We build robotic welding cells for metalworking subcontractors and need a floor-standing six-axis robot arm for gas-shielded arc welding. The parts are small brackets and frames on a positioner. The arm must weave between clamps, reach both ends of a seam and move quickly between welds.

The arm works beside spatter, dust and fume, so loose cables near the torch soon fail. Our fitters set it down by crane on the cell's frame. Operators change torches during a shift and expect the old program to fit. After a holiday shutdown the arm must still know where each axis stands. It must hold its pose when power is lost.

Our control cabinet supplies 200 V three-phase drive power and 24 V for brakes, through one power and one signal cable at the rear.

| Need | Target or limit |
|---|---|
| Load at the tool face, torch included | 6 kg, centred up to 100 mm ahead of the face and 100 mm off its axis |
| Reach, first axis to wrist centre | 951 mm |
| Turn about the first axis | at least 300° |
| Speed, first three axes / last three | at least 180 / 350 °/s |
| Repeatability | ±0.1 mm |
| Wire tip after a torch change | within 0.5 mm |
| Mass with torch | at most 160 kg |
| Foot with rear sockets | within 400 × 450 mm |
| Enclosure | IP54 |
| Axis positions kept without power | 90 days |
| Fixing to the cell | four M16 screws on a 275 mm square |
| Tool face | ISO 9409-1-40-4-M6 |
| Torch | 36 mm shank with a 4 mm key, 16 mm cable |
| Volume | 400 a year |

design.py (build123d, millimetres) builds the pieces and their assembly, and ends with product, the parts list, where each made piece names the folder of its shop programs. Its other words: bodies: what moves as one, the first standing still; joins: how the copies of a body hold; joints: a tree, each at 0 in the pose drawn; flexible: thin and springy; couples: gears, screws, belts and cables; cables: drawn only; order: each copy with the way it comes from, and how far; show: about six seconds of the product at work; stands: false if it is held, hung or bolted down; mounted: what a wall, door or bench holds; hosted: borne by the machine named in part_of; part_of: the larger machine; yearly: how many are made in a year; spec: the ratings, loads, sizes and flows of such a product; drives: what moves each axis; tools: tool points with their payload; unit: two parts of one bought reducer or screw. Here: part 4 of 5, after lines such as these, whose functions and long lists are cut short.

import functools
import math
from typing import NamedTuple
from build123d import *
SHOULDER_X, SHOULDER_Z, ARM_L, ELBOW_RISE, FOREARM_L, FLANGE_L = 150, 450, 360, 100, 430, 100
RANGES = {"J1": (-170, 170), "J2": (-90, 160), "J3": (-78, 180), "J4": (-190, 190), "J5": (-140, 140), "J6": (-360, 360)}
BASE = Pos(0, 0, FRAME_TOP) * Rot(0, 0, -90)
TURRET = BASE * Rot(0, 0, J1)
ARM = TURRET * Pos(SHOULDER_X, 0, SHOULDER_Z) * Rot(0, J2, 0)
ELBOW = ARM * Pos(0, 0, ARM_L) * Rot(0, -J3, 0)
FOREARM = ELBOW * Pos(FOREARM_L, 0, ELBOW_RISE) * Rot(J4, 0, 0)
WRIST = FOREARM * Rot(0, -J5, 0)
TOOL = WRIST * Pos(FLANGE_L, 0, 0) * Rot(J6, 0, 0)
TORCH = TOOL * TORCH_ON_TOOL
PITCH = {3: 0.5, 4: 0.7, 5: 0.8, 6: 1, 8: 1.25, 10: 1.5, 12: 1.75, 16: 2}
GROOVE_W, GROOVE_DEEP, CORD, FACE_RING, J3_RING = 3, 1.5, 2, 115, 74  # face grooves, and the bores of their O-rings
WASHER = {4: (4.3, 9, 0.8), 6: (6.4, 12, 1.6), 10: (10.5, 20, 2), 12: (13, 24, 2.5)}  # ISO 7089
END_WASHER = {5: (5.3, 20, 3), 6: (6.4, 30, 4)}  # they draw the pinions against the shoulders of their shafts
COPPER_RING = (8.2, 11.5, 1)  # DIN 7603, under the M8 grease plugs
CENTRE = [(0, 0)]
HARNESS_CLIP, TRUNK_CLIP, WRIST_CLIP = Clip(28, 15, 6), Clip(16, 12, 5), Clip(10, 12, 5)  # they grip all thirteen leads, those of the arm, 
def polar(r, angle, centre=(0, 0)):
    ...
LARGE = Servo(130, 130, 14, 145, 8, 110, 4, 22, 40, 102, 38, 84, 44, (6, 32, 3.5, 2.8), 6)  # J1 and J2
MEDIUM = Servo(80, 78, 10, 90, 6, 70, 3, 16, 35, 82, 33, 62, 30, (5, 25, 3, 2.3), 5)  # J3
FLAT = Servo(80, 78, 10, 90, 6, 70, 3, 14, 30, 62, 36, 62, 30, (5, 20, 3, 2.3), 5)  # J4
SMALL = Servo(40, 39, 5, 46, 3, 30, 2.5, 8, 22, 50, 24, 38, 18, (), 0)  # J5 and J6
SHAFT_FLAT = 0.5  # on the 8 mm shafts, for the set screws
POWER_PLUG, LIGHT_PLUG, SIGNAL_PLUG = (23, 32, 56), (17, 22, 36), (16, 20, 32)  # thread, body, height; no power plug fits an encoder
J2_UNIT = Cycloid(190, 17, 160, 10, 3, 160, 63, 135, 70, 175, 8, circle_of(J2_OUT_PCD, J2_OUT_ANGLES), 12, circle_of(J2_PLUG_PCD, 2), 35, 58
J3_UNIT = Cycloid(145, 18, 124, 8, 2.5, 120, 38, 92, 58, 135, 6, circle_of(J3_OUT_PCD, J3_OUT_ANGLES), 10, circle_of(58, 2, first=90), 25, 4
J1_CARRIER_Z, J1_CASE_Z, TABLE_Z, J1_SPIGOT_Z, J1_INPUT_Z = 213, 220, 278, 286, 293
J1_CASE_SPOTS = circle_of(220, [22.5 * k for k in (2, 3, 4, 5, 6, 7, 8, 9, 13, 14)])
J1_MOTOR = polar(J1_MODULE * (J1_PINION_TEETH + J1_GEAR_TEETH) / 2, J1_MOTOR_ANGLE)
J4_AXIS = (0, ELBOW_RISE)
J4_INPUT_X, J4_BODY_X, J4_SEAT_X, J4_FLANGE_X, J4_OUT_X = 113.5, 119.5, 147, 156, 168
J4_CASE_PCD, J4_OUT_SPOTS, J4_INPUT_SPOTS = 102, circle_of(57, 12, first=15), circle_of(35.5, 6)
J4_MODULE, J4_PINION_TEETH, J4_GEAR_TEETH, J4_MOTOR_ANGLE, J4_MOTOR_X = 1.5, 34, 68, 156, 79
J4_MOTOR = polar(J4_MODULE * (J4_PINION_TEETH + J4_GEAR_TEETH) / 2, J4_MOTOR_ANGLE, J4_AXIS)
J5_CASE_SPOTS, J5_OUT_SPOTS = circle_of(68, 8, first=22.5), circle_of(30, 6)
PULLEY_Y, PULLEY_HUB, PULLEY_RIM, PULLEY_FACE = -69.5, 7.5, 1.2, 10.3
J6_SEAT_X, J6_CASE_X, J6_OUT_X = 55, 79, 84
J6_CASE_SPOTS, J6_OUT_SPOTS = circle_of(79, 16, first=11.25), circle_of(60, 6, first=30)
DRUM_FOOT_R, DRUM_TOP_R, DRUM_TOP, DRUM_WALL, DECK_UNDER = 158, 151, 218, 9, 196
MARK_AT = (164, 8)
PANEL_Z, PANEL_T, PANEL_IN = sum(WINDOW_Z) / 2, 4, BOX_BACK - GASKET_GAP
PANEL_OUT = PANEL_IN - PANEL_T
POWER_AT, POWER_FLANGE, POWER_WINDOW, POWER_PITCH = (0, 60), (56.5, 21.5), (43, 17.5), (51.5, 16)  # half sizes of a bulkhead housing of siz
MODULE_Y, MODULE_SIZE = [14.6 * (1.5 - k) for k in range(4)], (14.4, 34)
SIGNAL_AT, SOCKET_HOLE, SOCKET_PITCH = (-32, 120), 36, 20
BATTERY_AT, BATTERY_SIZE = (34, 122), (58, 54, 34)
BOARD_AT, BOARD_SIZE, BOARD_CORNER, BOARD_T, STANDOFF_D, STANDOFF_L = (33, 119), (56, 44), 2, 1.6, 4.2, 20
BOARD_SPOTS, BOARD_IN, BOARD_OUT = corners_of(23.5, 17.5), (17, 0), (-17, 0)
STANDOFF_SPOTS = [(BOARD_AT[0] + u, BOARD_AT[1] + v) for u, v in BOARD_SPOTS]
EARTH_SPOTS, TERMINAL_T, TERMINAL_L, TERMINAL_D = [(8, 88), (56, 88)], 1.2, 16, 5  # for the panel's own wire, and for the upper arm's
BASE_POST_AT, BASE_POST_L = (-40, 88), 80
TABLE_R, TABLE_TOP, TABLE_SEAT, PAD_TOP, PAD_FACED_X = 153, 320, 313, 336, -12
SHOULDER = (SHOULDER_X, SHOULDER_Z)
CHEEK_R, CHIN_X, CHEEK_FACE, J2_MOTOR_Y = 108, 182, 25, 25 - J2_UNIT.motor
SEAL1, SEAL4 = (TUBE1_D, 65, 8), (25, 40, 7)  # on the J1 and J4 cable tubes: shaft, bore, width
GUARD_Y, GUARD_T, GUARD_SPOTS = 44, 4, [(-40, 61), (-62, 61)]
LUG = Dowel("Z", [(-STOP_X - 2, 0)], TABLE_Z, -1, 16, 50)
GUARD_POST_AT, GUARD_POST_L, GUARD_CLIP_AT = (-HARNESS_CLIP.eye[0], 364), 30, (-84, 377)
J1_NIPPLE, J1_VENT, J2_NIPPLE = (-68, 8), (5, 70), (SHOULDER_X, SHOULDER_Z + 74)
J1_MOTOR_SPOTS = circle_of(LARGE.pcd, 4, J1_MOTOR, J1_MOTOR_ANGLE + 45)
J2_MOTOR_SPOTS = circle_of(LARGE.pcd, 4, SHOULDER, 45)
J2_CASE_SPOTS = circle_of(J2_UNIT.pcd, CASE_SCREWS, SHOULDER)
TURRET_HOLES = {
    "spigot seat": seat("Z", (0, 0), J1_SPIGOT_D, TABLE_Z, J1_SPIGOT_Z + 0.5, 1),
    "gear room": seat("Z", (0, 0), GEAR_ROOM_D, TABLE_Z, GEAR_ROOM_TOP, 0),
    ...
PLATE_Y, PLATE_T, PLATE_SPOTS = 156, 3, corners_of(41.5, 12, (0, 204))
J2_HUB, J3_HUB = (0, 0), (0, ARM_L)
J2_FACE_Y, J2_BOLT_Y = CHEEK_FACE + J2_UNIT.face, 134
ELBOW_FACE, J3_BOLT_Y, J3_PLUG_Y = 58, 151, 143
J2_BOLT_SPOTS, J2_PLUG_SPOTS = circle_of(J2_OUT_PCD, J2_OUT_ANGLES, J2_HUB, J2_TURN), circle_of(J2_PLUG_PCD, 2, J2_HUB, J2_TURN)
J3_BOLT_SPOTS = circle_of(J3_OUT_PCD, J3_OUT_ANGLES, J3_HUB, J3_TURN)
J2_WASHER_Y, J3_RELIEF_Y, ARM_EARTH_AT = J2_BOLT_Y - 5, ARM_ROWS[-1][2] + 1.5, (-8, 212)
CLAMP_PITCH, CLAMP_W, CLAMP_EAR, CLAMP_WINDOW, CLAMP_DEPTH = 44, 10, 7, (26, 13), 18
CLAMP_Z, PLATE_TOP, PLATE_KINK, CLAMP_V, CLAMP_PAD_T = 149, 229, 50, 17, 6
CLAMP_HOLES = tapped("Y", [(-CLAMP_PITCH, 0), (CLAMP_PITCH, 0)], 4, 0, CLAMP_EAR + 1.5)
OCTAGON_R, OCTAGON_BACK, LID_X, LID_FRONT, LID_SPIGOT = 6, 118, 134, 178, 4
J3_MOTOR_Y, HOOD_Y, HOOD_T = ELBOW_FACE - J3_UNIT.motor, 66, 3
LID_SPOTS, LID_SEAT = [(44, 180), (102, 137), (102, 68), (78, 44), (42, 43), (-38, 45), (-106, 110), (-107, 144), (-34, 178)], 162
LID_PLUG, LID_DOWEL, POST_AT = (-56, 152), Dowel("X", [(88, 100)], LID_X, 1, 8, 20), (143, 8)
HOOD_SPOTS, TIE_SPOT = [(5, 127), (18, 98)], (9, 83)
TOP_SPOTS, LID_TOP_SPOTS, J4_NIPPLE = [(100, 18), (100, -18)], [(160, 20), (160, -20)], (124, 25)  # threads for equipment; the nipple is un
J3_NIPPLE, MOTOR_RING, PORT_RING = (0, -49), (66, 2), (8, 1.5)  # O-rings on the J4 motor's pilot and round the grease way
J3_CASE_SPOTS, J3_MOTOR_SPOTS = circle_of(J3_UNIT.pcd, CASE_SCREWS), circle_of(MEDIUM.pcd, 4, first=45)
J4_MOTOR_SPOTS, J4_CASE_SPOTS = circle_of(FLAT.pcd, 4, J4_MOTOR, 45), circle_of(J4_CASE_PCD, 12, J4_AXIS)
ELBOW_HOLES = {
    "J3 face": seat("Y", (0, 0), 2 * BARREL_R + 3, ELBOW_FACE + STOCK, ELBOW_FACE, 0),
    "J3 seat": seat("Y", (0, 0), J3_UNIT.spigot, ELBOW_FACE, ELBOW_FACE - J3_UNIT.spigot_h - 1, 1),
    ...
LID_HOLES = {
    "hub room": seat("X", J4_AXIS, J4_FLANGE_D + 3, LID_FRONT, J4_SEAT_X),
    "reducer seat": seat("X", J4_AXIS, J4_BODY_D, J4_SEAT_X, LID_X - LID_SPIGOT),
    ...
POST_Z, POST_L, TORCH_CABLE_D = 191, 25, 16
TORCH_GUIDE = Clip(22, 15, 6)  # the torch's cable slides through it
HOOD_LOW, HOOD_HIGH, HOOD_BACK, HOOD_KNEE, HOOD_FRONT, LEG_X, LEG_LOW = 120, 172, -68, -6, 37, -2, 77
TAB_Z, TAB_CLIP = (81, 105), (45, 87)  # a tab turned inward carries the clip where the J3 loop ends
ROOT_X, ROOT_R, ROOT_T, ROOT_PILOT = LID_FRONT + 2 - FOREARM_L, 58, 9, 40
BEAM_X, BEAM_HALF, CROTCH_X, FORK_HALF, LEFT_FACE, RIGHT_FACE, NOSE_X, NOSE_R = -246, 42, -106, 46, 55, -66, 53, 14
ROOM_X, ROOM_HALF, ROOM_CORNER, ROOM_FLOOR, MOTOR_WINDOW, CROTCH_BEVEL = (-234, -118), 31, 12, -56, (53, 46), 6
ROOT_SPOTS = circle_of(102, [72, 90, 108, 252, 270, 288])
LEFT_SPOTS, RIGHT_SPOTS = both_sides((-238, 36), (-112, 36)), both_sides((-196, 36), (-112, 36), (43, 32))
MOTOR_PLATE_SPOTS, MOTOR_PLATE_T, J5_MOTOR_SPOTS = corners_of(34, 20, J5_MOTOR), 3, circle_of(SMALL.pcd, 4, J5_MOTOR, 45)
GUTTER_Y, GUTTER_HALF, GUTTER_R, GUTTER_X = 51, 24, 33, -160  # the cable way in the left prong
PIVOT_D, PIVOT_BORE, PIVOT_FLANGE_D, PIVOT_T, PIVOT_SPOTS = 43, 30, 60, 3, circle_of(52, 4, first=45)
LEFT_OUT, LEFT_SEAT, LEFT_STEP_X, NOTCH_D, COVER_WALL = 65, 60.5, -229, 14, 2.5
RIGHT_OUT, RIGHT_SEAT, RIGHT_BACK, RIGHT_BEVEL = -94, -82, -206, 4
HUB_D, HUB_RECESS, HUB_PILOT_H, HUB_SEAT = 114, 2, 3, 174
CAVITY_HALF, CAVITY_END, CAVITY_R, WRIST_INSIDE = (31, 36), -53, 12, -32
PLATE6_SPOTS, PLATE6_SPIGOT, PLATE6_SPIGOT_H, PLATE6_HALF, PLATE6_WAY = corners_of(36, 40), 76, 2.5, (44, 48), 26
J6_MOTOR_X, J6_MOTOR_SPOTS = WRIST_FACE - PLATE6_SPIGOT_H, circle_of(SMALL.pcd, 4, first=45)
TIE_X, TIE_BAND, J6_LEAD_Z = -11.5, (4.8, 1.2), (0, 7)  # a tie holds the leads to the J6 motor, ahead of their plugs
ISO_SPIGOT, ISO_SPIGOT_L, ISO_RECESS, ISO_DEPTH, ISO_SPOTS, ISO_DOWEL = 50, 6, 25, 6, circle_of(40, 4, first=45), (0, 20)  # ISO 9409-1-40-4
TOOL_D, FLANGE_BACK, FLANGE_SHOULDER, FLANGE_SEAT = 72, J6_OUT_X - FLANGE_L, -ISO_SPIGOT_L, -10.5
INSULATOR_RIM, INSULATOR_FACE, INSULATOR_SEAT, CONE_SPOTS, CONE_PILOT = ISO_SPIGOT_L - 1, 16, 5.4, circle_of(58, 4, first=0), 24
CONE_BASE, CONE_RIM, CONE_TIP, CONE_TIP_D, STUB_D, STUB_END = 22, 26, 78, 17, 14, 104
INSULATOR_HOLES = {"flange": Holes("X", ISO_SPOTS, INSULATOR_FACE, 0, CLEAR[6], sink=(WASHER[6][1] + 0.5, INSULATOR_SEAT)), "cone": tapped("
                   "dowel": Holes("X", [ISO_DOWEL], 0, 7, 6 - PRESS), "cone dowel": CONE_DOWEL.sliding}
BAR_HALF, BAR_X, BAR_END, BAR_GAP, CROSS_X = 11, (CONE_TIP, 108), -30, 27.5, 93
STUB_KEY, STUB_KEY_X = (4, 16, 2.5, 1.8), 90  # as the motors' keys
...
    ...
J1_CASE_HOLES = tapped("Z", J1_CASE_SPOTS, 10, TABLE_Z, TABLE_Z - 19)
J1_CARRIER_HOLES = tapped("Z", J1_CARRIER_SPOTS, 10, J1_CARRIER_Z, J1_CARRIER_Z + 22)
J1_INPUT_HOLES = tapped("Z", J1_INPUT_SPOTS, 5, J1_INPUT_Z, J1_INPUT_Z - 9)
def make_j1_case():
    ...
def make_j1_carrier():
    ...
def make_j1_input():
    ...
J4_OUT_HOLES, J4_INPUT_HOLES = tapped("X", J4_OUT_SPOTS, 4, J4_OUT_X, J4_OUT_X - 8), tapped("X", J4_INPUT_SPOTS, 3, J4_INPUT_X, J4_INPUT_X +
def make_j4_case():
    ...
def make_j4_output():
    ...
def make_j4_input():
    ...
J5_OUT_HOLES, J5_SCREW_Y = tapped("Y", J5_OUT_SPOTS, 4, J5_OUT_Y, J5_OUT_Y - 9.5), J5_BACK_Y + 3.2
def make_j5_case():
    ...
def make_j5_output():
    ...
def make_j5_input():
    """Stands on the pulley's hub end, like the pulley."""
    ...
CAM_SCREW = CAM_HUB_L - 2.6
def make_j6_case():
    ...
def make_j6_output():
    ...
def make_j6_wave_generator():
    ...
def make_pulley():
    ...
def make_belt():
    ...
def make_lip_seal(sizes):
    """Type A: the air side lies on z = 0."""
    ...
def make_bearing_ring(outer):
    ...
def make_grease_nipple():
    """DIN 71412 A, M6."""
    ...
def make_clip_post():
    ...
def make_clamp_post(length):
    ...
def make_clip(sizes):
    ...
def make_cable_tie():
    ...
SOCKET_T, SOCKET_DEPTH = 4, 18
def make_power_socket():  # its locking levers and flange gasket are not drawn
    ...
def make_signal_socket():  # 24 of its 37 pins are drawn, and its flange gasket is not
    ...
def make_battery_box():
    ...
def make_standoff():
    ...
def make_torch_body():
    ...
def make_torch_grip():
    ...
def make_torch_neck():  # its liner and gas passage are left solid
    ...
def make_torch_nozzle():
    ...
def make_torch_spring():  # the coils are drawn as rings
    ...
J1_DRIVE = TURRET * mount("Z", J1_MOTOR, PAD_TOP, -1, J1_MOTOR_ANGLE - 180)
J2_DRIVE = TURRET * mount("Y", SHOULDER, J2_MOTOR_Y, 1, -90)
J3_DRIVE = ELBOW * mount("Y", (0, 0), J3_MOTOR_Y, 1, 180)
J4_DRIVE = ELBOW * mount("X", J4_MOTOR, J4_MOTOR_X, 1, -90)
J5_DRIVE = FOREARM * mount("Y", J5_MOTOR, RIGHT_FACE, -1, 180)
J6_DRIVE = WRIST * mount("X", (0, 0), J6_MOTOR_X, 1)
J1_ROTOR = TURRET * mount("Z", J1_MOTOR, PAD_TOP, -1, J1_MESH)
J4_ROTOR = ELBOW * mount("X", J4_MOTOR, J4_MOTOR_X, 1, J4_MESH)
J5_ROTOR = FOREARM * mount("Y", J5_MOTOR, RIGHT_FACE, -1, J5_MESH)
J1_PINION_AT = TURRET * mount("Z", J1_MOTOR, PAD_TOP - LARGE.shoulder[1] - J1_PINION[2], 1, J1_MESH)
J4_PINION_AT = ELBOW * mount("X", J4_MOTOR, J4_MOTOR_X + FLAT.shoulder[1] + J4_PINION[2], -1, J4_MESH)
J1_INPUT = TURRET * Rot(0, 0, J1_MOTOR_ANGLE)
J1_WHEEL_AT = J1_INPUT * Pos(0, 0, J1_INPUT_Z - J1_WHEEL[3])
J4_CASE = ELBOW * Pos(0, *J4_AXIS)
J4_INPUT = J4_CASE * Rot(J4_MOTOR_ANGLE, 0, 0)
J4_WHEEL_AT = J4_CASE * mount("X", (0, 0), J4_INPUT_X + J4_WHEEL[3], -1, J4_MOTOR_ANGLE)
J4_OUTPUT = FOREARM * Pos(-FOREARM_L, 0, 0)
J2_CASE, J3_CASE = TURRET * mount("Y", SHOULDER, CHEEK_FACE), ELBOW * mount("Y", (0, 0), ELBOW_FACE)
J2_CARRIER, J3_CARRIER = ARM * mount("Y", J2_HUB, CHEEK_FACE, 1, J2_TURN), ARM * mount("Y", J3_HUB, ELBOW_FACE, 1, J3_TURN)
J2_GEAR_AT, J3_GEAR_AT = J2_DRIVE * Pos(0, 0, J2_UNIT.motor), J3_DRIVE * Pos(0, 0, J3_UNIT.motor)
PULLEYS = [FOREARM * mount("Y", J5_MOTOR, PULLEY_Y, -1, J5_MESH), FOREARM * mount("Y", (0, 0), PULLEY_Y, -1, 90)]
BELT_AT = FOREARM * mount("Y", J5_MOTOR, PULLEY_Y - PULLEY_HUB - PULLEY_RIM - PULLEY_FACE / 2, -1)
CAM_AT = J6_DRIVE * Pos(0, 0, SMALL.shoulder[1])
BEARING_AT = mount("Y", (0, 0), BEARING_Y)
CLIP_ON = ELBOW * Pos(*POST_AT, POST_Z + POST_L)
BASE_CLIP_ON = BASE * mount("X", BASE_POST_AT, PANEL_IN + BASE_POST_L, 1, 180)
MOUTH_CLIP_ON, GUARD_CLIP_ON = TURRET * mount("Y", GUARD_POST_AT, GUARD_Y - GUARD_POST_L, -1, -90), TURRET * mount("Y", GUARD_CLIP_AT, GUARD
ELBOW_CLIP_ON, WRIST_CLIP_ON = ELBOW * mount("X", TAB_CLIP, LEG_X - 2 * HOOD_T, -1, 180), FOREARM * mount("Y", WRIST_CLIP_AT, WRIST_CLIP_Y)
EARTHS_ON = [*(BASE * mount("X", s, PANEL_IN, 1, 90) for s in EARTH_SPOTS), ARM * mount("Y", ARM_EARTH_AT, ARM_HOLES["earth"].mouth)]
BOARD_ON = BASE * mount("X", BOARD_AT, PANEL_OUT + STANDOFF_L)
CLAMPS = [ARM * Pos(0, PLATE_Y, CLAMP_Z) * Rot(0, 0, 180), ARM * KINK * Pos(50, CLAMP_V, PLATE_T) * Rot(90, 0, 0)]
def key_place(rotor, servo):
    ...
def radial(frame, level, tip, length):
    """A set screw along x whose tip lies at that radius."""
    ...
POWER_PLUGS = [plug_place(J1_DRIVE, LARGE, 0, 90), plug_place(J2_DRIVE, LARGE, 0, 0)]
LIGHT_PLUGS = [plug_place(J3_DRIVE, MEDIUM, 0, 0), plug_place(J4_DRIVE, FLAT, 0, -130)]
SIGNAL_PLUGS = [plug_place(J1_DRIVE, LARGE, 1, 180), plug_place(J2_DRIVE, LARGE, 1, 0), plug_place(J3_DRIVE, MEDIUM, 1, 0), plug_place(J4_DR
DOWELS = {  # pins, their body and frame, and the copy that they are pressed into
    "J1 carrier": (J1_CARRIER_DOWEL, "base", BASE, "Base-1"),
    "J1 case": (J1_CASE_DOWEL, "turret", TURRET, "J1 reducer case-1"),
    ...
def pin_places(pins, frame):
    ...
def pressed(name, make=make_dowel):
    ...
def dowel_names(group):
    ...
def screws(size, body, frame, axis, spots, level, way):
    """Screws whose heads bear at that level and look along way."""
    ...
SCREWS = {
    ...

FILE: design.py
    "J1 pinion": screws("M6x16 button", "J1 rotor", J1_PINION_AT, "Z", CENTRE, washer_room(J1_PINION, LARGE).end - END_WASHER[6][2], -1),
    "J1 case": screws("M10x50", "turret", TURRET, "Z", J1_CASE_SPOTS, TABLE_SEAT, 1),
    "J1 motor": screws("M8x30", "turret", TURRET, "Z", J1_MOTOR_SPOTS, PAD_TOP + LARGE.flange, 1),
    "J1 vent": screws("M8x12", "turret", TURRET, "Z", [J1_VENT], TURRET_HOLES["J1 vent"].sink[1] + COPPER_RING[2], 1),
    "guard": screws("M6x16", "turret", TURRET, "Z", GUARD_SPOTS, PAD_TOP + GUARD_T, 1),
    "guard post": screws("M6x12", "turret", TURRET, "Y", [GUARD_POST_AT], GUARD_Y + GUARD_T, 1),
    "mouth clip": screws("M6x12", "turret", MOUTH_CLIP_ON, "Z", CENTRE, HARNESS_CLIP.t, 1),
    "guard clip": screws("M5x8", "turret", GUARD_CLIP_ON, "Z", CENTRE, TRUNK_CLIP.t, 1),
    "J2 case": screws("M8x30", "turret", TURRET, "Y", J2_CASE_SPOTS, CHEEK_FACE + J2_UNIT.flange_h, 1),
    "J2 motor": screws("M8x30", "turret", TURRET, "Y", J2_MOTOR_SPOTS, J2_MOTOR_Y - LARGE.flange, -1),
    "J2 gear": screws("M6x65", "J2 rotor", J2_GEAR_AT, "Z", CENTRE, J2_UNIT.tip, 1),
    "J2 carrier": screws("M12x55", "upper arm", ARM, "Y", J2_BOLT_SPOTS, J2_WASHER_Y + WASHER[12][2], 1),
    "J2 plugs": screws("M8x12", "upper arm", ARM, "Y", J2_PLUG_SPOTS, J2_BOLT_Y + COPPER_RING[2], 1),
    "J3 carrier": screws("M10x50", "upper arm", ARM, "Y", J3_BOLT_SPOTS, J3_BOLT_Y + WASHER[10][2], 1),
    "J3 plug": screws("M8x12", "upper arm", ARM, "Y", [J3_HUB], J3_PLUG_Y + COPPER_RING[2], 1),
    "arm earth": screws("M4x10", "upper arm", EARTHS_ON[2], "Z", CENTRE, TERMINAL_T + WASHER[4][2], 1),
    "harness plate": screws("M8x16", "upper arm", ARM, "Y", PLATE_SPOTS, PLATE_Y + PLATE_T, 1),
    "lower clamp": screws("M4x10", "upper arm", CLAMPS[0], "Y", CLAMP_HOLES.spots, -PLATE_T, -1),
    "upper clamp": screws("M4x10", "upper arm", CLAMPS[1], "Y", CLAMP_HOLES.spots, -PLATE_T, -1),
    "J3 case": screws("M6x30", "elbow", ELBOW, "Y", J3_CASE_SPOTS, ELBOW_FACE + J3_UNIT.flange_h, 1),
    "J3 motor": screws("M6x20", "elbow", ELBOW, "Y", J3_MOTOR_SPOTS, J3_MOTOR_Y - MEDIUM.flange, -1),
    "J3 gear": screws("M5x50", "J3 rotor", J3_GEAR_AT, "Z", CENTRE, J3_UNIT.tip, 1),
    "J4 motor": screws("M6x20", "elbow", ELBOW, "X", J4_MOTOR_SPOTS, J4_MOTOR_X - FLAT.flange, -1),
    "J4 pinion": screws("M5x12", "J4 rotor", J4_PINION_AT, "Z", CENTRE, washer_room(J4_PINION, FLAT).end - END_WASHER[5][2], -1),
    "J4 case": screws("M4x16", "elbow", ELBOW, "X", J4_CASE_SPOTS, J4_FLANGE_X, 1),
    "J4 gear": screws("M3x16", "J4 input", J4_WHEEL_AT, "Z", J4_INPUT_SPOTS, J4_WHEEL[0], 1),
    "lid": screws("M6x40", "elbow", ELBOW, "X", LID_SPOTS, LID_SEAT, 1),
    "J4 plug": screws("M8x12", "elbow", ELBOW, "X", [LID_PLUG], LID_HOLES["plug"].sink[1] + COPPER_RING[2], 1),
    "hood": screws("M6x16", "elbow", ELBOW, "Y", HOOD_SPOTS, HOOD_Y + 2 * HOOD_T, 1),
    "bracket": screws("M4x12", "elbow", ELBOW, "Y", [TIE_SPOT], HOOD_Y + 2 * HOOD_T, 1),
    "clip": screws("M6x12", "elbow", CLIP_ON, "Z", CENTRE, TORCH_GUIDE.t, 1),
    "elbow clip": screws("M5x12", "elbow", ELBOW_CLIP_ON, "Z", CENTRE, TRUNK_CLIP.t, 1),
    "J4 hub": screws("M4x12", "forearm", J4_OUTPUT, "X", J4_OUT_SPOTS, HUB_SEAT, 1),
    "root": screws("M5x20", "forearm", FOREARM, "X", ROOT_SPOTS, ROOT_X + ROOT_T, 1),
    "J5 case": screws("M3x12", "forearm", FOREARM, "Y", J5_CASE_SPOTS, J5_SCREW_Y, -1),
    "J5 motor": screws("M3x8", "forearm", FOREARM, "Y", J5_MOTOR_SPOTS, RIGHT_FACE + SMALL.flange, 1),
    "motor plate": screws("M4x12", "forearm", FOREARM, "Y", MOTOR_PLATE_SPOTS, RIGHT_FACE - MOTOR_PLATE_T - WASHER[4][2], -1),
    "wrist clip": screws("M5x10", "forearm", WRIST_CLIP_ON, "Z", CENTRE, WRIST_CLIP.t, 1),
    "pivot": screws("M3x8 sunk", "forearm", FOREARM, "Y", PIVOT_SPOTS, GUTTER_Y + PIVOT_T, 1),
    "cable cover": screws("M4x16", "forearm", FOREARM, "Y", LEFT_SPOTS, LEFT_SEAT, 1),
    "belt cover": screws("M4x25", "forearm", FOREARM, "Y", RIGHT_SPOTS, RIGHT_SEAT, -1),
    "J5 output": screws("M4x16", "wrist", WRIST, "Y", J5_OUT_SPOTS, WRIST_INSIDE, 1),
    "J6 motor": screws("M3x10", "wrist", WRIST, "X", J6_MOTOR_SPOTS, J6_MOTOR_X - SMALL.flange, -1),
    "wrist plate": screws("M5x20", "wrist", WRIST, "X", PLATE6_SPOTS, J6_SEAT_X, 1),
    "J6 case": screws("M3x30", "wrist", WRIST, "X", J6_CASE_SPOTS, J6_CASE_X, 1),
    "flange": screws("M4x12", "flange", TOOL, "X", J6_OUT_SPOTS, FLANGE_SEAT, 1),
    "insulator": screws("M6x16", "flange", TOOL, "X", ISO_SPOTS, INSULATOR_SEAT + WASHER[6][2], 1),
    "cone": screws("M5x16", "flange", TOOL, "X", CONE_SPOTS, CONE_BASE, 1),
    "cross": screws("M6x16", "flange", TOOL, "Y", [(CROSS_X, 0)], BAR_HALF, 1),
    "tongue": screws("M5x25", "flange", TOOL, "Y", BAR_SPOTS, BAR_SEAT, 1),
    "collar": screws("M5x20", "flange", TORCH, "Y", EAR_SPOTS, EAR_HALF, 1),
}


def fitted(size):
    return [place * make_screw(size) for s, _, places in SCREWS.values() if s == size for place in places]


def under(sizes, *groups):
    """A washer under the head of each screw of the groups."""
    return [place * Pos(0, 0, -sizes[2]) * make_washer(sizes) for group in groups for place in SCREWS[group][2]]


def screw_names(group):
    size, first = SCREWS[group][0], 1
    for name, (s, _, places) in SCREWS.items():
        if name == group:
            return [f"Screw {size}-{first + k}" for k in range(len(places))]
        first += len(places) * (s == size)


def at(frame, *p):
    return [round(v, 3) for v in (frame * Pos(*p)).position]


def along(frame, *d):
    return [round(v, 6) for v in ((frame * Pos(*d)).position - frame.position).normalized()]


if __name__ == "__main__":
    large, small = [J1_DRIVE, J2_DRIVE], [J5_DRIVE, J6_DRIVE]
    clamp, clamp_pad = make_harness_clamp(), make_clamp_pad()
    assembly = Compound(children=[
        BASE * make_base(),  # Base-1
        BASE * make_j1_stop(),  # J1 stop-1
        BASE * make_j1_cable_tube(),  # J1 cable tube-1
        BASE * make_base_floor(),  # Base floor-1
        BASE * make_connector_panel(),  # Connector panel-1
        BASE * make_panel_gasket(),  # Panel gasket-1
        *[p * make_earth_terminal() for p in EARTHS_ON],  # Earth terminal
        BASE * mount("X", POWER_AT, PANEL_OUT, -1) * make_power_socket(),  # Power socket-1
        BASE * mount("X", SIGNAL_AT, PANEL_OUT, -1) * make_signal_socket(),  # Signal socket-1
        BASE * mount("X", BASE_POST_AT, PANEL_IN) * make_clamp_post(BASE_POST_L),  # Base post-1
        TURRET * mount("Y", GUARD_POST_AT, GUARD_Y, -1) * make_clamp_post(GUARD_POST_L),  # Guard post-1
        *[p * make_clip(HARNESS_CLIP) for p in (BASE_CLIP_ON, MOUTH_CLIP_ON)],  # Harness clip
        *[p * make_clip(TRUNK_CLIP) for p in (GUARD_CLIP_ON, ELBOW_CLIP_ON)],  # Trunk clip
        WRIST_CLIP_ON * make_clip(WRIST_CLIP),  # Wrist clip-1
        BASE * Pos(PANEL_OUT, *BATTERY_AT) * make_battery_box(),  # Battery box-1
        *[BASE * mount("X", s, PANEL_OUT) * make_standoff() for s in STANDOFF_SPOTS],  # Standoff
        BOARD_ON * make_battery_board(),  # Battery board-1
        BASE * make_j1_carrier(),  # J1 reducer carrier-1
        TURRET * make_j1_case(),  # J1 reducer case-1
        J1_INPUT * make_j1_input(),  # J1 reducer input shaft-1
        TURRET * Pos(0, 0, (TABLE_Z + J1_SPIGOT_Z) / 2) * make_o_ring(195, 3),  # J1 O-ring-1
        J1_WHEEL_AT * make_j1_gear(),  # J1 gear-1
        J1_PINION_AT * make_j1_pinion(),  # J1 pinion-1
        TURRET * make_turret(),  # Turret-1
        TURRET * mount("Z", (0, 0), TURRET_HOLES["tube seal"].end, -1) * make_lip_seal(SEAL1),  # Lip seal 50-1
        TURRET * mount("Z", MARK_AT, TURRET_HOLES["mark"].end, -1) * make_dowel(8, 36),  # Zero pin-1
        pin_places(LUG, TURRET)[0] * make_dowel(LUG.d, LUG.length),  # Stop pin-1
        TURRET * make_cable_guard(),  # Cable guard-1
        TURRET * make_j1_grommet(),  # J1 grommet-1
        *[p * make_grease_nipple() for p in (TURRET * mount("Z", J1_NIPPLE, PAD_TOP), TURRET * mount("Y", J2_NIPPLE, J2_MOTOR_Y, -1), ELBOW * mount("Y", J3_NIPPLE, J3_MOTOR_Y, -1), ELBOW * mount("Z", J4_NIPPLE, ELBOW_HOLES["J4 nipple"].sink[1], -1))],  # Grease nipple
        *[p * make_servo_stator(LARGE) for p in large],  # Large servo stator
        *[p * make_servo_brake(LARGE) for p in large],  # Large servo brake
        *[p * make_servo_encoder(LARGE) for p in large],  # Large servo encoder
        *[p * make_servo_rotor(LARGE) for p in (J1_ROTOR, J2_DRIVE)],  # Large servo rotor
        *[key_place(p, LARGE) * make_key(LARGE.key) for p in (J1_ROTOR, J2_DRIVE)],  # Key 6x32
        *[p * make_plug(POWER_PLUG) for p in POWER_PLUGS],  # Plug M23
        *[p * make_plug(LIGHT_PLUG) for p in LIGHT_PLUGS],  # Plug M17
        *[p * make_plug(SIGNAL_PLUG) for p in SIGNAL_PLUGS],  # Plug M16
        J2_CASE * make_cycloid_case(J2_UNIT),  # J2 reducer case-1
        J2_CARRIER * make_cycloid_carrier(J2_UNIT),  # J2 reducer carrier-1
        J2_GEAR_AT * make_input_gear(J2_UNIT, LARGE),  # J2 reducer input gear-1
        J2_CASE * Pos(0, 0, -J2_UNIT.spigot_h / 2) * make_o_ring(155, J2_UNIT.cord),  # J2 O-ring-1
        ARM * make_upper_arm(),  # Upper arm-1
        ARM * make_harness_plate(),  # Harness plate-1
        *[p * clamp for p in CLAMPS],  # Harness clamp
        *[p * Pos(0, y, 0) * clamp_pad for p in CLAMPS for y in (0, CLAMP_WINDOW[1] - CLAMP_PAD_T)],  # Clamp pad
        ELBOW * make_elbow_housing(),  # Elbow housing-1
        J3_CASE * make_cycloid_case(J3_UNIT),  # J3 reducer case-1
        J3_CARRIER * make_cycloid_carrier(J3_UNIT),  # J3 reducer carrier-1
        J3_GEAR_AT * make_input_gear(J3_UNIT, MEDIUM),  # J3 reducer input gear-1
        J3_CASE * Pos(0, 0, -J3_UNIT.spigot_h / 2) * make_o_ring(120, J3_UNIT.cord),  # J3 O-ring-1
        ELBOW * mount("Y", (0, 0), J3_MOTOR_Y + GROOVE_DEEP / 2) * make_o_ring(J3_RING, CORD),  # J3 motor O-ring-1
        ELBOW * mount("X", J4_AXIS, ELBOW_HOLES["J4 seal"].end) * make_lip_seal(SEAL4),  # Lip seal 25-1
        J3_DRIVE * make_servo_stator(MEDIUM),  # Medium servo stator-1
        J3_DRIVE * make_servo_brake(MEDIUM),  # Medium servo brake-1
        J3_DRIVE * make_servo_encoder(MEDIUM),  # Medium servo encoder-1
        J3_DRIVE * make_servo_rotor(MEDIUM),  # Medium servo rotor-1
        key_place(J3_DRIVE, MEDIUM) * make_key(MEDIUM.key),  # Key 5x25-1
        J4_DRIVE * make_servo_stator(FLAT),  # Flat servo stator-1
        J4_DRIVE * make_servo_brake(FLAT),  # Flat servo brake-1
        J4_DRIVE * make_servo_encoder(FLAT),  # Flat servo encoder-1
        J4_ROTOR * make_servo_rotor(FLAT),  # Flat servo rotor-1
        key_place(J4_ROTOR, FLAT) * make_key(FLAT.key),  # Key 5x20-1
        *[p * Pos(0, 0, -GROOVE_DEEP / 2) * make_o_ring(FACE_RING, CORD) for p in (TURRET * mount("Z", J1_MOTOR, PAD_TOP), ELBOW * mount("X", J4_AXIS, LID_X), TURRET * mount("Y", SHOULDER, J2_MOTOR_Y, -1))],  # Face O-ring
        ELBOW * mount("X", J4_MOTOR, ELBOW_HOLES["J4 pilot"].end - 0.4 * MOTOR_RING[1]) * make_o_ring(*MOTOR_RING),  # Motor O-ring-1
        ELBOW * mount("X", LID_PLUG, LID_X - 0.4 * PORT_RING[1]) * make_o_ring(*PORT_RING),  # Port O-ring-1
        ELBOW * make_gear_case_lid(),  # Gear case lid-1
        pin_places(LID_DOWEL, ELBOW)[0] * make_dowel(LID_DOWEL.d, LID_DOWEL.length),  # Lid dowel-1
        J4_CASE * make_j4_case(),  # J4 reducer case-1
        J4_OUTPUT * make_j4_output(),  # J4 reducer output-1
        J4_INPUT * make_j4_input(),  # J4 reducer input shaft-1
        J4_WHEEL_AT * make_j4_gear(),  # J4 gear-1
        J4_PINION_AT * make_j4_pinion(),  # J4 pinion-1
        *[radial(p, set_screw_hole(g, s).spots[0][1], s.shaft / 2 - s.key[2] + s.key[0], 6) * make_set_screw(6, 6) for p, g, s in ((J1_PINION_AT, J1_PINION, LARGE), (J4_PINION_AT, J4_PINION, FLAT))],  # Set screw M6
        ELBOW * make_elbow_hood(),  # Elbow hood-1
        ELBOW * make_harness_bracket(),  # Harness bracket-1
        ELBOW * mount("Y", TIE_SPOT, HOOD_Y, -1) * make_lock_nut(4),  # Lock nut-1
        ELBOW * mount("X", TAB_CLIP, LEG_X - HOOD_T) * make_lock_nut(5),  # Lock nut M5-1
        ELBOW * Pos(*POST_AT, POST_Z) * make_clip_post(),  # Clip post-1
        CLIP_ON * make_clip(TORCH_GUIDE),  # Cable clip-1
        J4_OUTPUT * make_j4_hub(),  # J4 hub-1
        J4_OUTPUT * make_j4_cable_tube(),  # J4 cable tube-1
        FOREARM * make_forearm(),  # Forearm-1
        FOREARM * make_j4_grommet(),  # J4 grommet-1
        FOREARM * make_cable_cover(),  # Cable cover-1
        FOREARM * make_belt_cover(),  # Belt cover-1
        FOREARM * make_cable_cover_gasket(),  # Cable cover gasket-1
        FOREARM * make_belt_cover_gasket(),  # Belt cover gasket-1
        FOREARM * make_j5_motor_plate(),  # J5 motor plate-1
        *[p * make_servo_stator(SMALL) for p in small],  # Small servo stator
        *[p * make_servo_brake(SMALL) for p in small],  # Small servo brake
        *[p * make_servo_encoder(SMALL) for p in small],  # Small servo encoder
        *[p * make_servo_rotor(SMALL) for p in (J5_ROTOR, J6_DRIVE)],  # Small servo rotor
        *[p * make_pulley() for p in PULLEYS],  # Pulley
        *[radial(p, z, SMALL.shaft / 2 - flat, 4) * make_set_screw(4, 4) for p, z, flat in (*((p, PULLEY_HUB / 2, SHAFT_FLAT) for p in PULLEYS), (CAM_AT, CAM_SCREW, SHAFT_FLAT), (CAM_AT * Rot(0, 0, 90), CAM_SCREW, 0.01))],  # Set screw M4
        BELT_AT * make_belt(),  # Belt-1
        FOREARM * make_j5_case(),  # J5 reducer case-1
        WRIST * make_j5_output(),  # J5 reducer output-1
        PULLEYS[1] * make_j5_input(),  # J5 reducer input shaft-1
        FOREARM * make_wrist_pivot(),  # Wrist pivot-1
        FOREARM * BEARING_AT * make_bearing_ring(False),  # Bearing inner ring-1
        WRIST * BEARING_AT * make_bearing_ring(True),  # Bearing outer ring-1
        WRIST * make_wrist_housing(),  # Wrist housing-1
        WRIST * make_wrist_plate(),  # Wrist plate-1
        WRIST * make_cable_tie(),  # Cable tie-1
        WRIST * make_j6_case(),  # J6 reducer case-1
        TOOL * Pos(-FLANGE_L, 0, 0) * make_j6_output(),  # J6 reducer output-1
        CAM_AT * make_j6_wave_generator(),  # J6 reducer wave generator-1
        TOOL * make_tool_flange(),  # Tool flange-1
        TOOL * mount("X", ISO_DOWEL, INSULATOR_HOLES["dowel"].end, -1) * make_dowel(6, 12),  # Flange dowel-1
        TOOL * make_insulator(),  # Insulator-1
        *[TOOL * mount("X", s, INSULATOR_FACE) * make_insert() for s in CONE_SPOTS],  # Threaded insert
        TOOL * make_torch_cone(),  # Torch cone-1
        TOOL * mount("Z", (STUB_KEY_X, 0), STUB_KEY[2] - STUB_D / 2, -1) * make_key(STUB_KEY),  # Key 4x16-1
        TOOL * make_torch_arm(),  # Torch arm-1
        TORCH * make_torch_clamp(),  # Torch clamp-1
        TORCH * make_torch_body(),  # Torch body-1
        TORCH * make_torch_grip(),  # Torch grip-1
        TORCH * make_torch_neck(),  # Torch neck-1
        TORCH * NECK_END * make_torch_nozzle(),  # Torch nozzle-1
        TORCH * make_torch_spring(),  # Torch spring-1
        *pressed("Dowel 4x12"),  # Dowel 4x12
        *pressed("Dowel 6x16"),  # Dowel 6x16
        *pressed("Dowel 8x16"),  # Dowel 8x16
        *pressed("Dowel 10x20"),  # Dowel 10x20

        *pressed("Diamond pin 4x8", make_diamond_pin),  # Diamond pin 4x8
        *pressed("Diamond pin 10x20", make_diamond_pin),  # Diamond pin 10x20
        *under(WASHER[4], "earth", "motor plate", "arm earth"),  # Washer M4
        *under(WASHER[6], "insulator", "outside earth"),  # Washer M6
        *under(WASHER[10], "J3 carrier"),  # Washer M10
        *under(WASHER[12], "J2 carrier"),  # Washer M12
        *under(END_WASHER[5], "J4 pinion"),  # End washer M5
        *under(END_WASHER[6], "J1 pinion"),  # End washer M6
        *under(COPPER_RING, "J1 vent", "J2 plugs", "J3 plug", "J4 plug", "drain"),  # Copper ring
        *fitted("M3x8"),  # Screw M3x8
        *fitted("M3x8 sunk"),  # Screw M3x8 sunk
        *fitted("M3x10"),  # Screw M3x10
        *fitted("M3x12"),  # Screw M3x12
        *fitted("M3x16"),  # Screw M3x16
        *fitted("M3x30"),  # Screw M3x30
        *fitted("M4x6"),  # Screw M4x6
        *fitted("M4x8"),  # Screw M4x8
        *fitted("M4x10"),  # Screw M4x10
        *fitted("M4x12"),  # Screw M4x12
        *fitted("M4x16"),  # Screw M4x16
        *fitted("M4x25"),  # Screw M4x25
        *fitted("M5x8"),  # Screw M5x8
        *fitted("M5x10"),  # Screw M5x10
        *fitted("M5x12"),  # Screw M5x12
        *fitted("M5x16"),  # Screw M5x16
        *fitted("M5x20"),  # Screw M5x20
        *fitted("M5x25"),  # Screw M5x25
        *fitted("M5x50"),  # Screw M5x50
        *fitted("M6x8"),  # Screw M6x8
        *fitted("M6x12"),  # Screw M6x12
        *fitted("M6x16"),  # Screw M6x16
        *fitted("M6x16 button"),  # Screw M6x16 button
        *fitted("M6x20"),  # Screw M6x20
        *fitted("M6x30"),  # Screw M6x30
        *fitted("M6x40"),  # Screw M6x40
        *fitted("M6x65"),  # Screw M6x65
        *fitted("M8x12"),  # Screw M8x12
        *fitted("M8x16"),  # Screw M8x16
        *fitted("M8x30"),  # Screw M8x30
        *fitted("M10x35"),  # Screw M10x35
        *fitted("M10x50"),  # Screw M10x50
        *fitted("M12x55"),  # Screw M12x55
        *fitted("M16x40"),  # Screw M16x40
    ])


# ================================================================ product
def made(name, material, finish, **more):
    return {name: {"folder": name.lower().replace(" ", "_"), "material": material, "finish": finish, **more}}


def threads(*groups):
    return [{"male": False, "d": h.d, "pitch": PITCH[h.d], "from": [round(v, 3) for v in point(h.axis, s, h.mouth)], "to": [round(v, 3) for v in point(h.axis, s, h.end)]} for h in groups for s in h.spots]


def male(d, pitch, start, end):
    return [{"male": True, "d": d, "pitch": pitch, "from": start, "to": end}]


def unit(bought, *parts):
    """The parts of one bought unit: name, material, finish, grams and threads."""
    return {name: {"bought": bought, "material": material, "finish": finish, "grams": grams, **({"threads": more[0]} if more and more[0] else {})} for name, material, finish, grams, *more in parts}


def servo_unit(name, servo, bought, grams):
    plugs = [[] if servo is SMALL else male(plug[0], 1, [reach + 10, 0, z], [reach, 0, z]) for plug, reach, z in sockets(servo)]
    return unit(bought, (f"{name} servo stator", "electrical steel", "black paint", grams[0]), (f"{name} servo rotor", "steel", "bright steel", grams[1], servo.key and threads(shaft_end_hole(servo))),
                (f"{name} servo brake", "steel", "black paint", grams[2], plugs[0]), (f"{name} servo encoder", "PBT-GF30", "#a81c24 plastic", grams[3], plugs[1]))


def plug_thread(plug):
    return [{"male": False, "d": plug[0], "pitch": 1, "from": [0, 0, 0], "to": [0, 0, 10.5]}]


def servo_copies(name, k, parts=("stator", "brake", "encoder")):
    return [f"{name} servo {part}-{k}" for part in parts]


def copies_of(name, first, last):
    return [f"{name}-{k}" for k in range(first, last + 1)]


def whole_servo(name, k):
    return servo_copies(name, k, ("stator", "rotor", "brake", "encoder"))


def body(name, *copies):
    return {name: [*copies, *(n for group, (_, b, _) in SCREWS.items() if b == name for n in screw_names(group)), *(n for group, (_, b, *_) in DOWELS.items() if b == name for n in dowel_names(group))]}


def hinge(name, on, moves, frame, *axis, pose=None):
    limits = {} if pose is None else {"range": [v - pose for v in RANGES[name]]}
    return {"name": name, "type": "hinge", "on": on, "moves": moves, "at": at(frame, 0, 0, 0), "axis": along(frame, *axis), **limits}


def put(copies, frame=None, way=(0, 0, 1), travel=0, **more):
    return {"put": [copies] if isinstance(copies, str) else copies, **({"from": along(frame, *way), "travel": travel} if frame else {}), **more}


def screw_in(group, travel=25):
    size, _, places = SCREWS[group]
    return put(screw_names(group), places[0], (0, 0, 1), screw_size(size)[1] + travel)


def press_in(group):
    pins, _, frame, _ = DOWELS[group]
    return put(dowel_names(group), pin_places(pins, frame)[0], Z, pins.length + 10)


def plug_in(name, places):
    return [put(f"{name}-{k + 1}", place, Z, 12) for k, place in enumerate(places)]


def plug_in_j4(name, place):
    """It comes from the right, between the two motors, and is pushed up on to its socket."""
    return put(name, path=[[round(reach * v, 3) for v in heading] for heading, reach in ((along(place, *Z), 11.5), (along(ELBOW, *NY), 120))])


def group(name, *steps):
    return {"group": name, "steps": list(steps)}


X, Y, Z, NX, NY, NZ = (1, 0, 0), (0, 1, 0), (0, 0, 1), (-1, 0, 0), (0, -1, 0), (0, 0, -1)
ORANGE, CASTING, BAR_ALLOY, GEAR_STEEL, SHEET, PLATE = "#f07d2e paint", "aluminium A356", "aluminium 6061-T6", "case-hardening steel 16MnCr5", "steel DC01", "structural steel S355"  # its cold-forming grade S355MC, which bends to one thickness

FRAMES = {"base": BASE, "turret": TURRET, "upper arm": ARM, "elbow": ELBOW, "forearm": FOREARM, "wrist": WRIST, "flange": TOOL}


def way(link, *spots, across=Y, spread=1):
    """Way points of a link, (x, y, z) or (x, y, z, heading), with the direction in which a bundle spreads, and how far; 0 lays it in a flat row."""
    frame = FRAMES[link]
    return [(link, Vector(at(frame, *s[:3])), Vector(along(frame, *s[3])) if s[3:] else None, Vector(along(frame, *across)), spread) for s in spots]


def end_on(link, frame, spot, heading):
    return [(link, Vector(at(frame, *spot)), Vector(along(frame, *heading)), None, 1)]


def into_plug(link, place, plug):
    return end_on(link, place, (plug[1], 0, plug[2] - plug[1] / 2), NX)


def headed(points):
    """Gives each way point without a heading that of the arc through it and its neighbours."""
    out = []
    for k, (link, p, heading, across, spread) in enumerate(points):
        if heading is None:
            before, after = p - points[max(k - 1, 0)][1], points[min(k + 1, len(points) - 1)][1] - p
            heading = (before + after if min(before.length, after.length) == 0 else before / before.length ** 2 + after / after.length ** 2).normalized()
        out.append((link, p, heading, across, spread))
    return out


def lane(points, u, v, row=0):
    """One lead of a bundle: u and v from its middle, or at its place in a flat row."""
    out = []
    for link, p, heading, across, spread in headed(points):
        side = (across - heading * across.dot(heading)).normalized()
        out.append((link, p + ((side * u + heading.cross(side) * v) * spread if spread else side * row), heading, across, spread))
    return out


def cable(d, finish, *legs):
    return {"d": d, "finish": finish, "through": [[link, [round(v, 2) for v in p], [round(v, 4) for v in heading]] for link, p, heading, _, _ in headed(sum(legs, []))]}


def in_clip(link, place, clip, heading, across):
    """Two way points under a clip's band, along its x or against it."""
    return [(link, Vector(at(place, s * heading * clip.w / 6, *clip.eye)), Vector(along(place, heading, 0, 0)), Vector(along(FRAMES[link], *across)), 1) for s in (-1, 1)]


def from_module(k, z):
    return way("base", (PANEL_OUT + SOCKET_DEPTH, MODULE_Y[k], POWER_AT[1] + z, X))


def from_socket(u, v):
    return way("base", (PANEL_OUT + SOCKET_DEPTH, SIGNAL_AT[0] + u, SIGNAL_AT[1] + v, X))


def on_terminal(link, k, heading):
    return end_on(link, EARTHS_ON[k], (0, TERMINAL_L, TERMINAL_D / 2), heading)


def through_j1(k):
    x, y, _ = ALL_LEADS[k]
    spread = way("turret", (SPREAD * x, SPREAD * y, J1_GROMMET_PLANE.origin.Z, Z))
    return lane(J1_LOOP, y, -x) + spread + lane(in_clip("turret", MOUTH_CLIP_ON, HARNESS_CLIP, -1, Y), y, -x)


def turret_lead(k, finish, start, *rest):
    return cable(TURRET_LEADS[k][2], finish, start, through_j1(k), *rest)


def trunk_lead(k, finish, start, *rest, trunk=None):
    u, v, row, d = TRUNK_LEADS[k]
    return cable(d, finish, start, through_j1(len(TURRET_LEADS) + k), lane(trunk or J2_LOOP + J3_LOOP, u, v, row), *rest)


def wrist_lead(k, finish, start, *rest):
    return trunk_lead(4 + k, finish, start, lane(J4_TWIST, *WRIST_LEADS[k]), *rest)


def coil(y):
    """Two turns of a J6 lead under the cable cover. They wind and unwind like a clock spring as J5 turns, and are the slack by which the motor is plugged in outside the wrist."""
    (outer, inner), quarters = COIL_R, 8
    turns = [(outer + (inner - outer) * k / quarters, 135 - 90 * k) for k in range(quarters + 1)]
    return way("forearm", (-60, y, -6, X), *((x, y, z, (u, 0, v)) for r, a in turns for (x, z), (u, v) in [(polar(r, a), polar(1, a - 93))]))


UNDER_PLATE, KINK_WAY, COIL_R, COIL_Y = PLATE_Y - CLAMP_WINDOW[1] / 2, (0, *polar(1, 90 - PLATE_KINK)), (28, 17.5), (56.2, 60.3)
# Every loop is clamped at both ends. That of J1 lies round the base's floor: 760 between its clips, 220 degrees a metre at the ends of the range.
J1_LOOP = (way("base", (-140, 0, 66, (1, -0.35, -0.2)), across=Z, spread=1.15) + in_clip("base", BASE_CLIP_ON, HARNESS_CLIP, 1, Z)
           + way("base", (-85, -92, 46), (-20, -112, 27), (60, -85, 24), (98, -5, 27), (64, 60, 52), across=Z) + way("base", (16, 40, 112), across=(0.4, 0.8, 0.5))
           + way("base", (0, 0, DECK_UNDER - 16, Z), across=(0.3, 1, 0)))
LOWER_SLEEVE = (way("turret", (-131, 76, 364), across=(0.6, 0, -1)) + way("turret", (-90, 119, 348), (-10, 142, 350), across=NZ)
                + way("upper arm", (22, 174, -72), (16, 176, 0), (8, 168, 66), (5, 163, 92), (2, 157, 114), across=X))
UPPER_SLEEVE = (way("upper arm", (0, 181, 268), (-3, 187, 286), (-20, 188, 316), (-46, 184, 347), across=(1, 0, 0.6)) + way("upper arm", (-74, 160, 381), across=(1, 0, 0.3))
                + way("upper arm", (-73, 118, 418), across=(1, 0, -0.5)) + way("upper arm", (-53, 94, 441), across=(1, 0.5, -0.3)) + way("elbow", (-25, 71, 100), across=(1, 0.4, -0.1)))
J2_LOOP = (way("turret", (-32, 9, 398, (-1, 0.55, 0.12))) + in_clip("turret", GUARD_CLIP_ON, TRUNK_CLIP, -1, Y) + way("turret", (-120, 45, 386), across=(0.7, 0.6, -0.6))
           + LOWER_SLEEVE[:-1] + way("upper arm", (0, UNDER_PLATE, CLAMP_Z - 6, Z), (0, UNDER_PLATE, CLAMP_Z + 6, Z), across=X, spread=0))
# The J3 loop leaves the elbow square to the arm, and so swings either way: over the hub, or into the passage in the arm's inner face. It is 330 long, and either end of the range takes 300.
J3_LOOP = (way("upper arm", (0, UNDER_PLATE, PLATE_TOP - 6, Z), (0, 158.4, 242.3, KINK_WAY), (0, 167, 249.5, KINK_WAY), across=X, spread=0)
           + UPPER_SLEEVE[1:] + in_clip("elbow", ELBOW_CLIP_ON, TRUNK_CLIP, 1, X))
J4_TWIST = (way("elbow", (-6, 11, 101), (40, 0, ELBOW_RISE, X), across=Z) + way("forearm", (ROOT_X - 40, 0, 0, X), across=Z)
            + way("forearm", (ROOT_X + 8, 0, 0, X), (ROOM_X[0] - 1, 0, 0, X), across=Z, spread=SPREAD) + in_clip("forearm", WRIST_CLIP_ON, WRIST_CLIP, 1, Z))
GUTTER = way("forearm", (-187, 17, 0), (-162, 42, 0), (-118, 56.5, 0, (1, 0.08, 0)), across=Z)
(_, LEAD_R, POWER_LEVEL), (_, SIGNAL_R, SIGNAL_LEVEL) = sockets(SMALL)
ON_MOTOR = [way("wrist", (TIE_X + 2, SMALL.side / 2 + 2.2, z, NX)) for z in J6_LEAD_Z]
POWER, SIGNAL, EARTH, SLEEVE = "black rubber", "black plastic", "green plastic", "#9b9c9e plastic"

# Supply. The cabinet holds the six drivers, the 24 V supply and the two-channel stop circuit; its two cables end at the base's sockets.
#   Motor rail: 200 V three-phase from each driver, by the power socket. Each lead has six cores (U, V, W, earth, two for the brake), each on a contact of its own: 36 in all.
#     J1, J2: 7 A, 21 A peak, 2.5 mm2, a module of six 16 A contacts each, M23 plug (28 A).
#     J3: 4.4 A, 13 A peak, 1.5 mm2. J4: 2 A, held by its driver to 3.7 A (the reducer's 50 N m), 0.5 mm2. They share a module of twelve 10 A contacts; M17 plugs (14 A).
#     J5, J6: 0.9 A, 2.8 A peak, 0.25 mm2, the other module of twelve, the motor's own plug. The drivers fuse and watch each lead.
#   Earth: each lead earths its motor and so that motor's link. The socket's frame, on earth contacts of its own, earths panel and base by 2.5 mm2, and a second
#     such wire runs from the panel to the upper arm, which has no motor. The screw under the panel takes the cell's earth strap.
#   Brake rail: 24 V, 3.2 A in all, from the cabinet's brake relays, on two cores of each motor's lead. The springs close the brakes without it.
#   Encoder rail: 5 V, 1.2 A from the drivers, on one screened lead a motor (supply, data, back-up: five contacts each, 30 of the signal socket's 37; the screens on its shell).
#     Each encoder reads its motor's thermal protector and sends it with the position.
#   Back-up rail: 6 V, 0.6 mA from the battery box, through the battery board to the signal socket and on to all six encoders; a divider reports low cells.
#   Stop buttons, gate switch and enabling switch open both contactors before the drivers and drop the brake relays.
# The leads are made and tested on the bench. The power leads go down the J1 tube with their modules (34 x 14.6), which then snap into the socket;
# the signal leads come up it from the panel with their plugs.
CABLES = [
    turret_lead(0, POWER, from_module(0, 0), into_plug("turret", POWER_PLUGS[0], POWER_PLUG)),
    turret_lead(1, SIGNAL, from_socket(8, -3), way("turret", (-10, 12, 408), (-38, 0, 436), (-66, -7, 464), (-60, -12, 497)), into_plug("turret", SIGNAL_PLUGS[0], SIGNAL_PLUG)),
    turret_lead(2, POWER, from_module(1, 0), way("turret", (17, -21, 400), (48, -62, 406), (62, -108, 372), (88, -129, 346)), into_plug("turret", POWER_PLUGS[1], POWER_PLUG)),
    turret_lead(3, SIGNAL, from_socket(3, -10), way("turret", (8, -24, 408), (47, -62, 420), (66, -125, 400), (95, -168, 386)), into_plug("turret", SIGNAL_PLUGS[1], SIGNAL_PLUG)),
    trunk_lead(0, POWER, from_module(2, -6), way("elbow", (-42, -2, 92), (-78, -38, 70), (-73, -66, 46)), into_plug("elbow", LIGHT_PLUGS[0], LIGHT_PLUG)),
    trunk_lead(1, SIGNAL, from_socket(1, 2), way("elbow", (-46, 0, 103), (-90, -36, 78), (-88, -76, 56), (-63, -101, 42)), into_plug("elbow", SIGNAL_PLUGS[2], SIGNAL_PLUG)),
    trunk_lead(2, POWER, from_module(2, 8), way("elbow", (-44, -2, 112), (-80, -24, 98), (-92, -66, 78), (-58, -98, 66)), into_plug("elbow", LIGHT_PLUGS[1], LIGHT_PLUG)),
    trunk_lead(3, SIGNAL, from_socket(-4, 8), way("elbow", (-34, -8, 106), (-68, -28, 90), (-80, -54, 82)), into_plug("elbow", SIGNAL_PLUGS[3], SIGNAL_PLUG)),
    wrist_lead(0, POWER, from_module(3, -8), end_on("forearm", J5_DRIVE, (LEAD_R, 0, POWER_LEVEL), NX)),
    wrist_lead(1, SIGNAL, from_socket(-4, -8), end_on("forearm", J5_DRIVE, (SIGNAL_R, 0, SIGNAL_LEVEL), NX)),
    wrist_lead(2, POWER, from_module(3, 8), lane(GUTTER, -4.5, -2), coil(COIL_Y[1]), way("wrist", (-8, 60.3, 11, (1, 0, 0.25)), (9, 41, 1, (0, -1, -0.25))), ON_MOTOR[0], end_on("wrist", J6_DRIVE, (LEAD_R - 3.8, 0, POWER_LEVEL + 5), NZ)),
    wrist_lead(3, SIGNAL, from_socket(-9, 0), lane(GUTTER, 4.5, 0), coil(COIL_Y[0]), way("wrist", (-10, 55.8, 10, (1, -0.2, 0.55)), (5, 38, 8, (0, -1, -0.2))), ON_MOTOR[1],
               way("wrist", (-25, SMALL.side / 2 + 2.2, J6_LEAD_Z[1], NX)), end_on("wrist", J6_DRIVE, (SIGNAL_R - 2.8, 3, SIGNAL_LEVEL + 5), (0, -0.5, -1))),
    trunk_lead(8, EARTH, on_terminal("base", 1, Y), on_terminal("upper arm", 2, (0, -1, -0.25)), trunk=J2_LOOP),
    cable(3, "red plastic", way("base", (PANEL_OUT, *BATTERY_AT, X), (-197, 36, 108, NZ), (-186, 41, 91, X), (-172, 47, 106, Z)), end_on("base", BOARD_ON, (*BOARD_IN, BOARD_T), NZ)),
    cable(4, SIGNAL, end_on("base", BOARD_ON, (*BOARD_OUT, BOARD_T), Z), way("base", (-168, -5, 124, NY), (PANEL_OUT + SOCKET_DEPTH, SIGNAL_AT[0] + 8, SIGNAL_AT[1] + 8, NX))),
    cable(TRUNK_LEADS[-1][3], EARTH, way("base", (PANEL_OUT + 8, -36, 54, X), (-184, -35, 69, Z), (-198, -25, 86, (-0.6, 0.8, 0.3))), on_terminal("base", 0, NY)),
    # Loose cloth sleeves against spatter, gathered at their ends, drawn as smooth hoses
    cable(44, SLEEVE, headed(LOWER_SLEEVE)[:-1]), cable(32, SLEEVE, headed(LOWER_SLEEVE)[-2:]),
    cable(32, SLEEVE, headed(UPPER_SLEEVE)[:2]), cable(42, SLEEVE, headed(UPPER_SLEEVE)[1:-1]), cable(26, SLEEVE, headed(UPPER_SLEEVE)[-2:]),
    # The torch's own cable brings wire, gas and current from the feeder behind the robot. It slides through its guide: the wrist draws up to 300 more
    # from the loop that hangs on the cell's balancer, which takes it back.
    cable(TORCH_CABLE_D, POWER, end_on("flange", TORCH, (TORCH_TOP - SPRING_L, 0, 0), NX), way("elbow", (589, -2, 270, (-0.4, -0.1, 1)), (530, 12, 302, (-1, 0.3, -0.1)), (418, 30, 275), (261, 30, 247)),
          end_on("elbow", CLIP_ON, (0, *TORCH_GUIDE.eye), NX), way("elbow", (0, 30, 208), (-156, 30, 182), (-298, 30, 151), (-407, 30, 109))),
]

product = {
    "name": "Six-axis arc-welding robot, 6 kg, 951 mm reach",
    "yearly": 400,
    "pieces": {
        **made("Base", "cast iron", ORANGE), **made("Turret", "cast iron", ORANGE), **made("Upper arm", CASTING, ORANGE), **made("Elbow housing", CASTING, ORANGE),
        **made("Forearm", CASTING, ORANGE), **made("Wrist housing", CASTING, ORANGE), **made("Gear case lid", BAR_ALLOY, ORANGE),
        **made("Cable cover", BAR_ALLOY, ORANGE), **made("Belt cover", BAR_ALLOY, ORANGE), **made("Wrist plate", BAR_ALLOY, "dark grey anodised aluminium"),
        **made("J1 stop", PLATE, ORANGE), **made("Connector panel", "mild steel S235", "zinc steel"), **made("Cable guard", PLATE, ORANGE),
        **made("Harness plate", SHEET, ORANGE), **made("Harness clamp", "mild steel S235", ORANGE), **made("Elbow hood", PLATE, ORANGE), **made("Harness bracket", PLATE, ORANGE),
        **made("J5 motor plate", SHEET, "zinc steel"), **made("J1 cable tube", "steel C45", "blackened steel"), **made("J4 cable tube", "steel C45", "blackened steel"),
        **made("J1 gear", GEAR_STEEL, "steel"), **made("J1 pinion", GEAR_STEEL, "steel"), **made("J4 gear", GEAR_STEEL, "steel"), **made("J4 pinion", GEAR_STEEL, "steel"),
        **made("J4 hub", "steel C45", ORANGE), **made("Wrist pivot", "steel C45", "blackened steel"), **made("Tool flange", "steel C45", "blackened steel"),
        **made("Insulator", "phenolic laminate", "#5c5d60 plastic"), **made("Torch cone", "aluminium 7075-T6", "aluminium"), **made("Torch arm", BAR_ALLOY, "aluminium"), **made("Torch clamp", BAR_ALLOY, "aluminium"),
        **made("Battery board", "FR4", "green"), **made("Cable cover gasket", "foam", "black rubber"), **made("Belt cover gasket", "rubber NBR", "black rubber"),
        **made("Base floor", "galvanised steel DX51D", "zinc steel"), **made("Panel gasket", "rubber NBR", "black rubber"),
        **made("J1 grommet", "rubber NBR", "black rubber"), **made("J4 grommet", "rubber NBR", "black rubber"), **made("Clamp pad", "foam", "black rubber"),
        **servo_unit("Large", LARGE, "AC servo motor 130 flange, 200 V 1.4 kW, 4 N m, 4000 rpm, with oil seal, 24 V brake, and absolute encoder that reads its thermal protector", (3900, 1500, 1500, 350)),
        **servo_unit("Medium", MEDIUM, "AC servo motor 80 flange, 200 V 750 W, 2.4 N m, 4500 rpm, with oil seal, 24 V brake, and absolute encoder that reads its thermal protector", (1650, 600, 700, 150)),
        **servo_unit("Flat", FLAT, "AC servo motor 80 flange, flat type, 200 V 200 W, 0.64 N m, 5000 rpm, with oil seal, 24 V brake, and absolute encoder that reads its thermal protector", (1050, 380, 600, 150)),
        **servo_unit("Small", SMALL, "AC servo motor 40 flange, 200 V 100 W, 0.32 N m, 6000 rpm, with oil seal, 24 V brake, and absolute encoder that reads its thermal protector", (320, 90, 170, 40)),
        **unit("cycloidal reducer, hollow unit 50C, 32.5 to 1, 490 N m, bore 56, with main bearings and seals",
               ("J1 reducer case", "alloy steel", "black paint", 6400, threads(J1_CASE_HOLES)), ("J1 reducer carrier", "alloy steel", "blackened steel", 8200, threads(J1_CARRIER_HOLES)),
               ("J1 reducer input shaft", "alloy steel", "bright steel", 900, threads(J1_INPUT_HOLES))),
        **unit("cycloidal reducer 40E, 105 to 1, 412 N m, with main bearings, seal and input gear",
               ("J2 reducer case", "alloy steel", "black paint", 3300), ("J2 reducer carrier", "alloy steel", "blackened steel", 6000, threads(carrier_holes(J2_UNIT))), ("J2 reducer input gear", "alloy steel", "bright steel", 370)),
        **unit("cycloidal reducer 20E, 81 to 1, 167 N m, with main bearings, seal and input gear",
               ("J3 reducer case", "alloy steel", "black paint", 1900), ("J3 reducer carrier", "alloy steel", "blackened steel", 2800, threads(carrier_holes(J3_UNIT))), ("J3 reducer input gear", "alloy steel", "bright steel", 140)),
        **unit("strain wave reducer, hollow unit 25, 30 to 1, 27 N m, bore 29, with crossed roller bearing",
               ("J4 reducer case", "alloy steel", "grey steel", 1428), ("J4 reducer output", "bearing steel", "bright steel", 420, threads(J4_OUT_HOLES)),
               ("J4 reducer input shaft", "alloy steel", "bright steel", 200, threads(J4_INPUT_HOLES))),
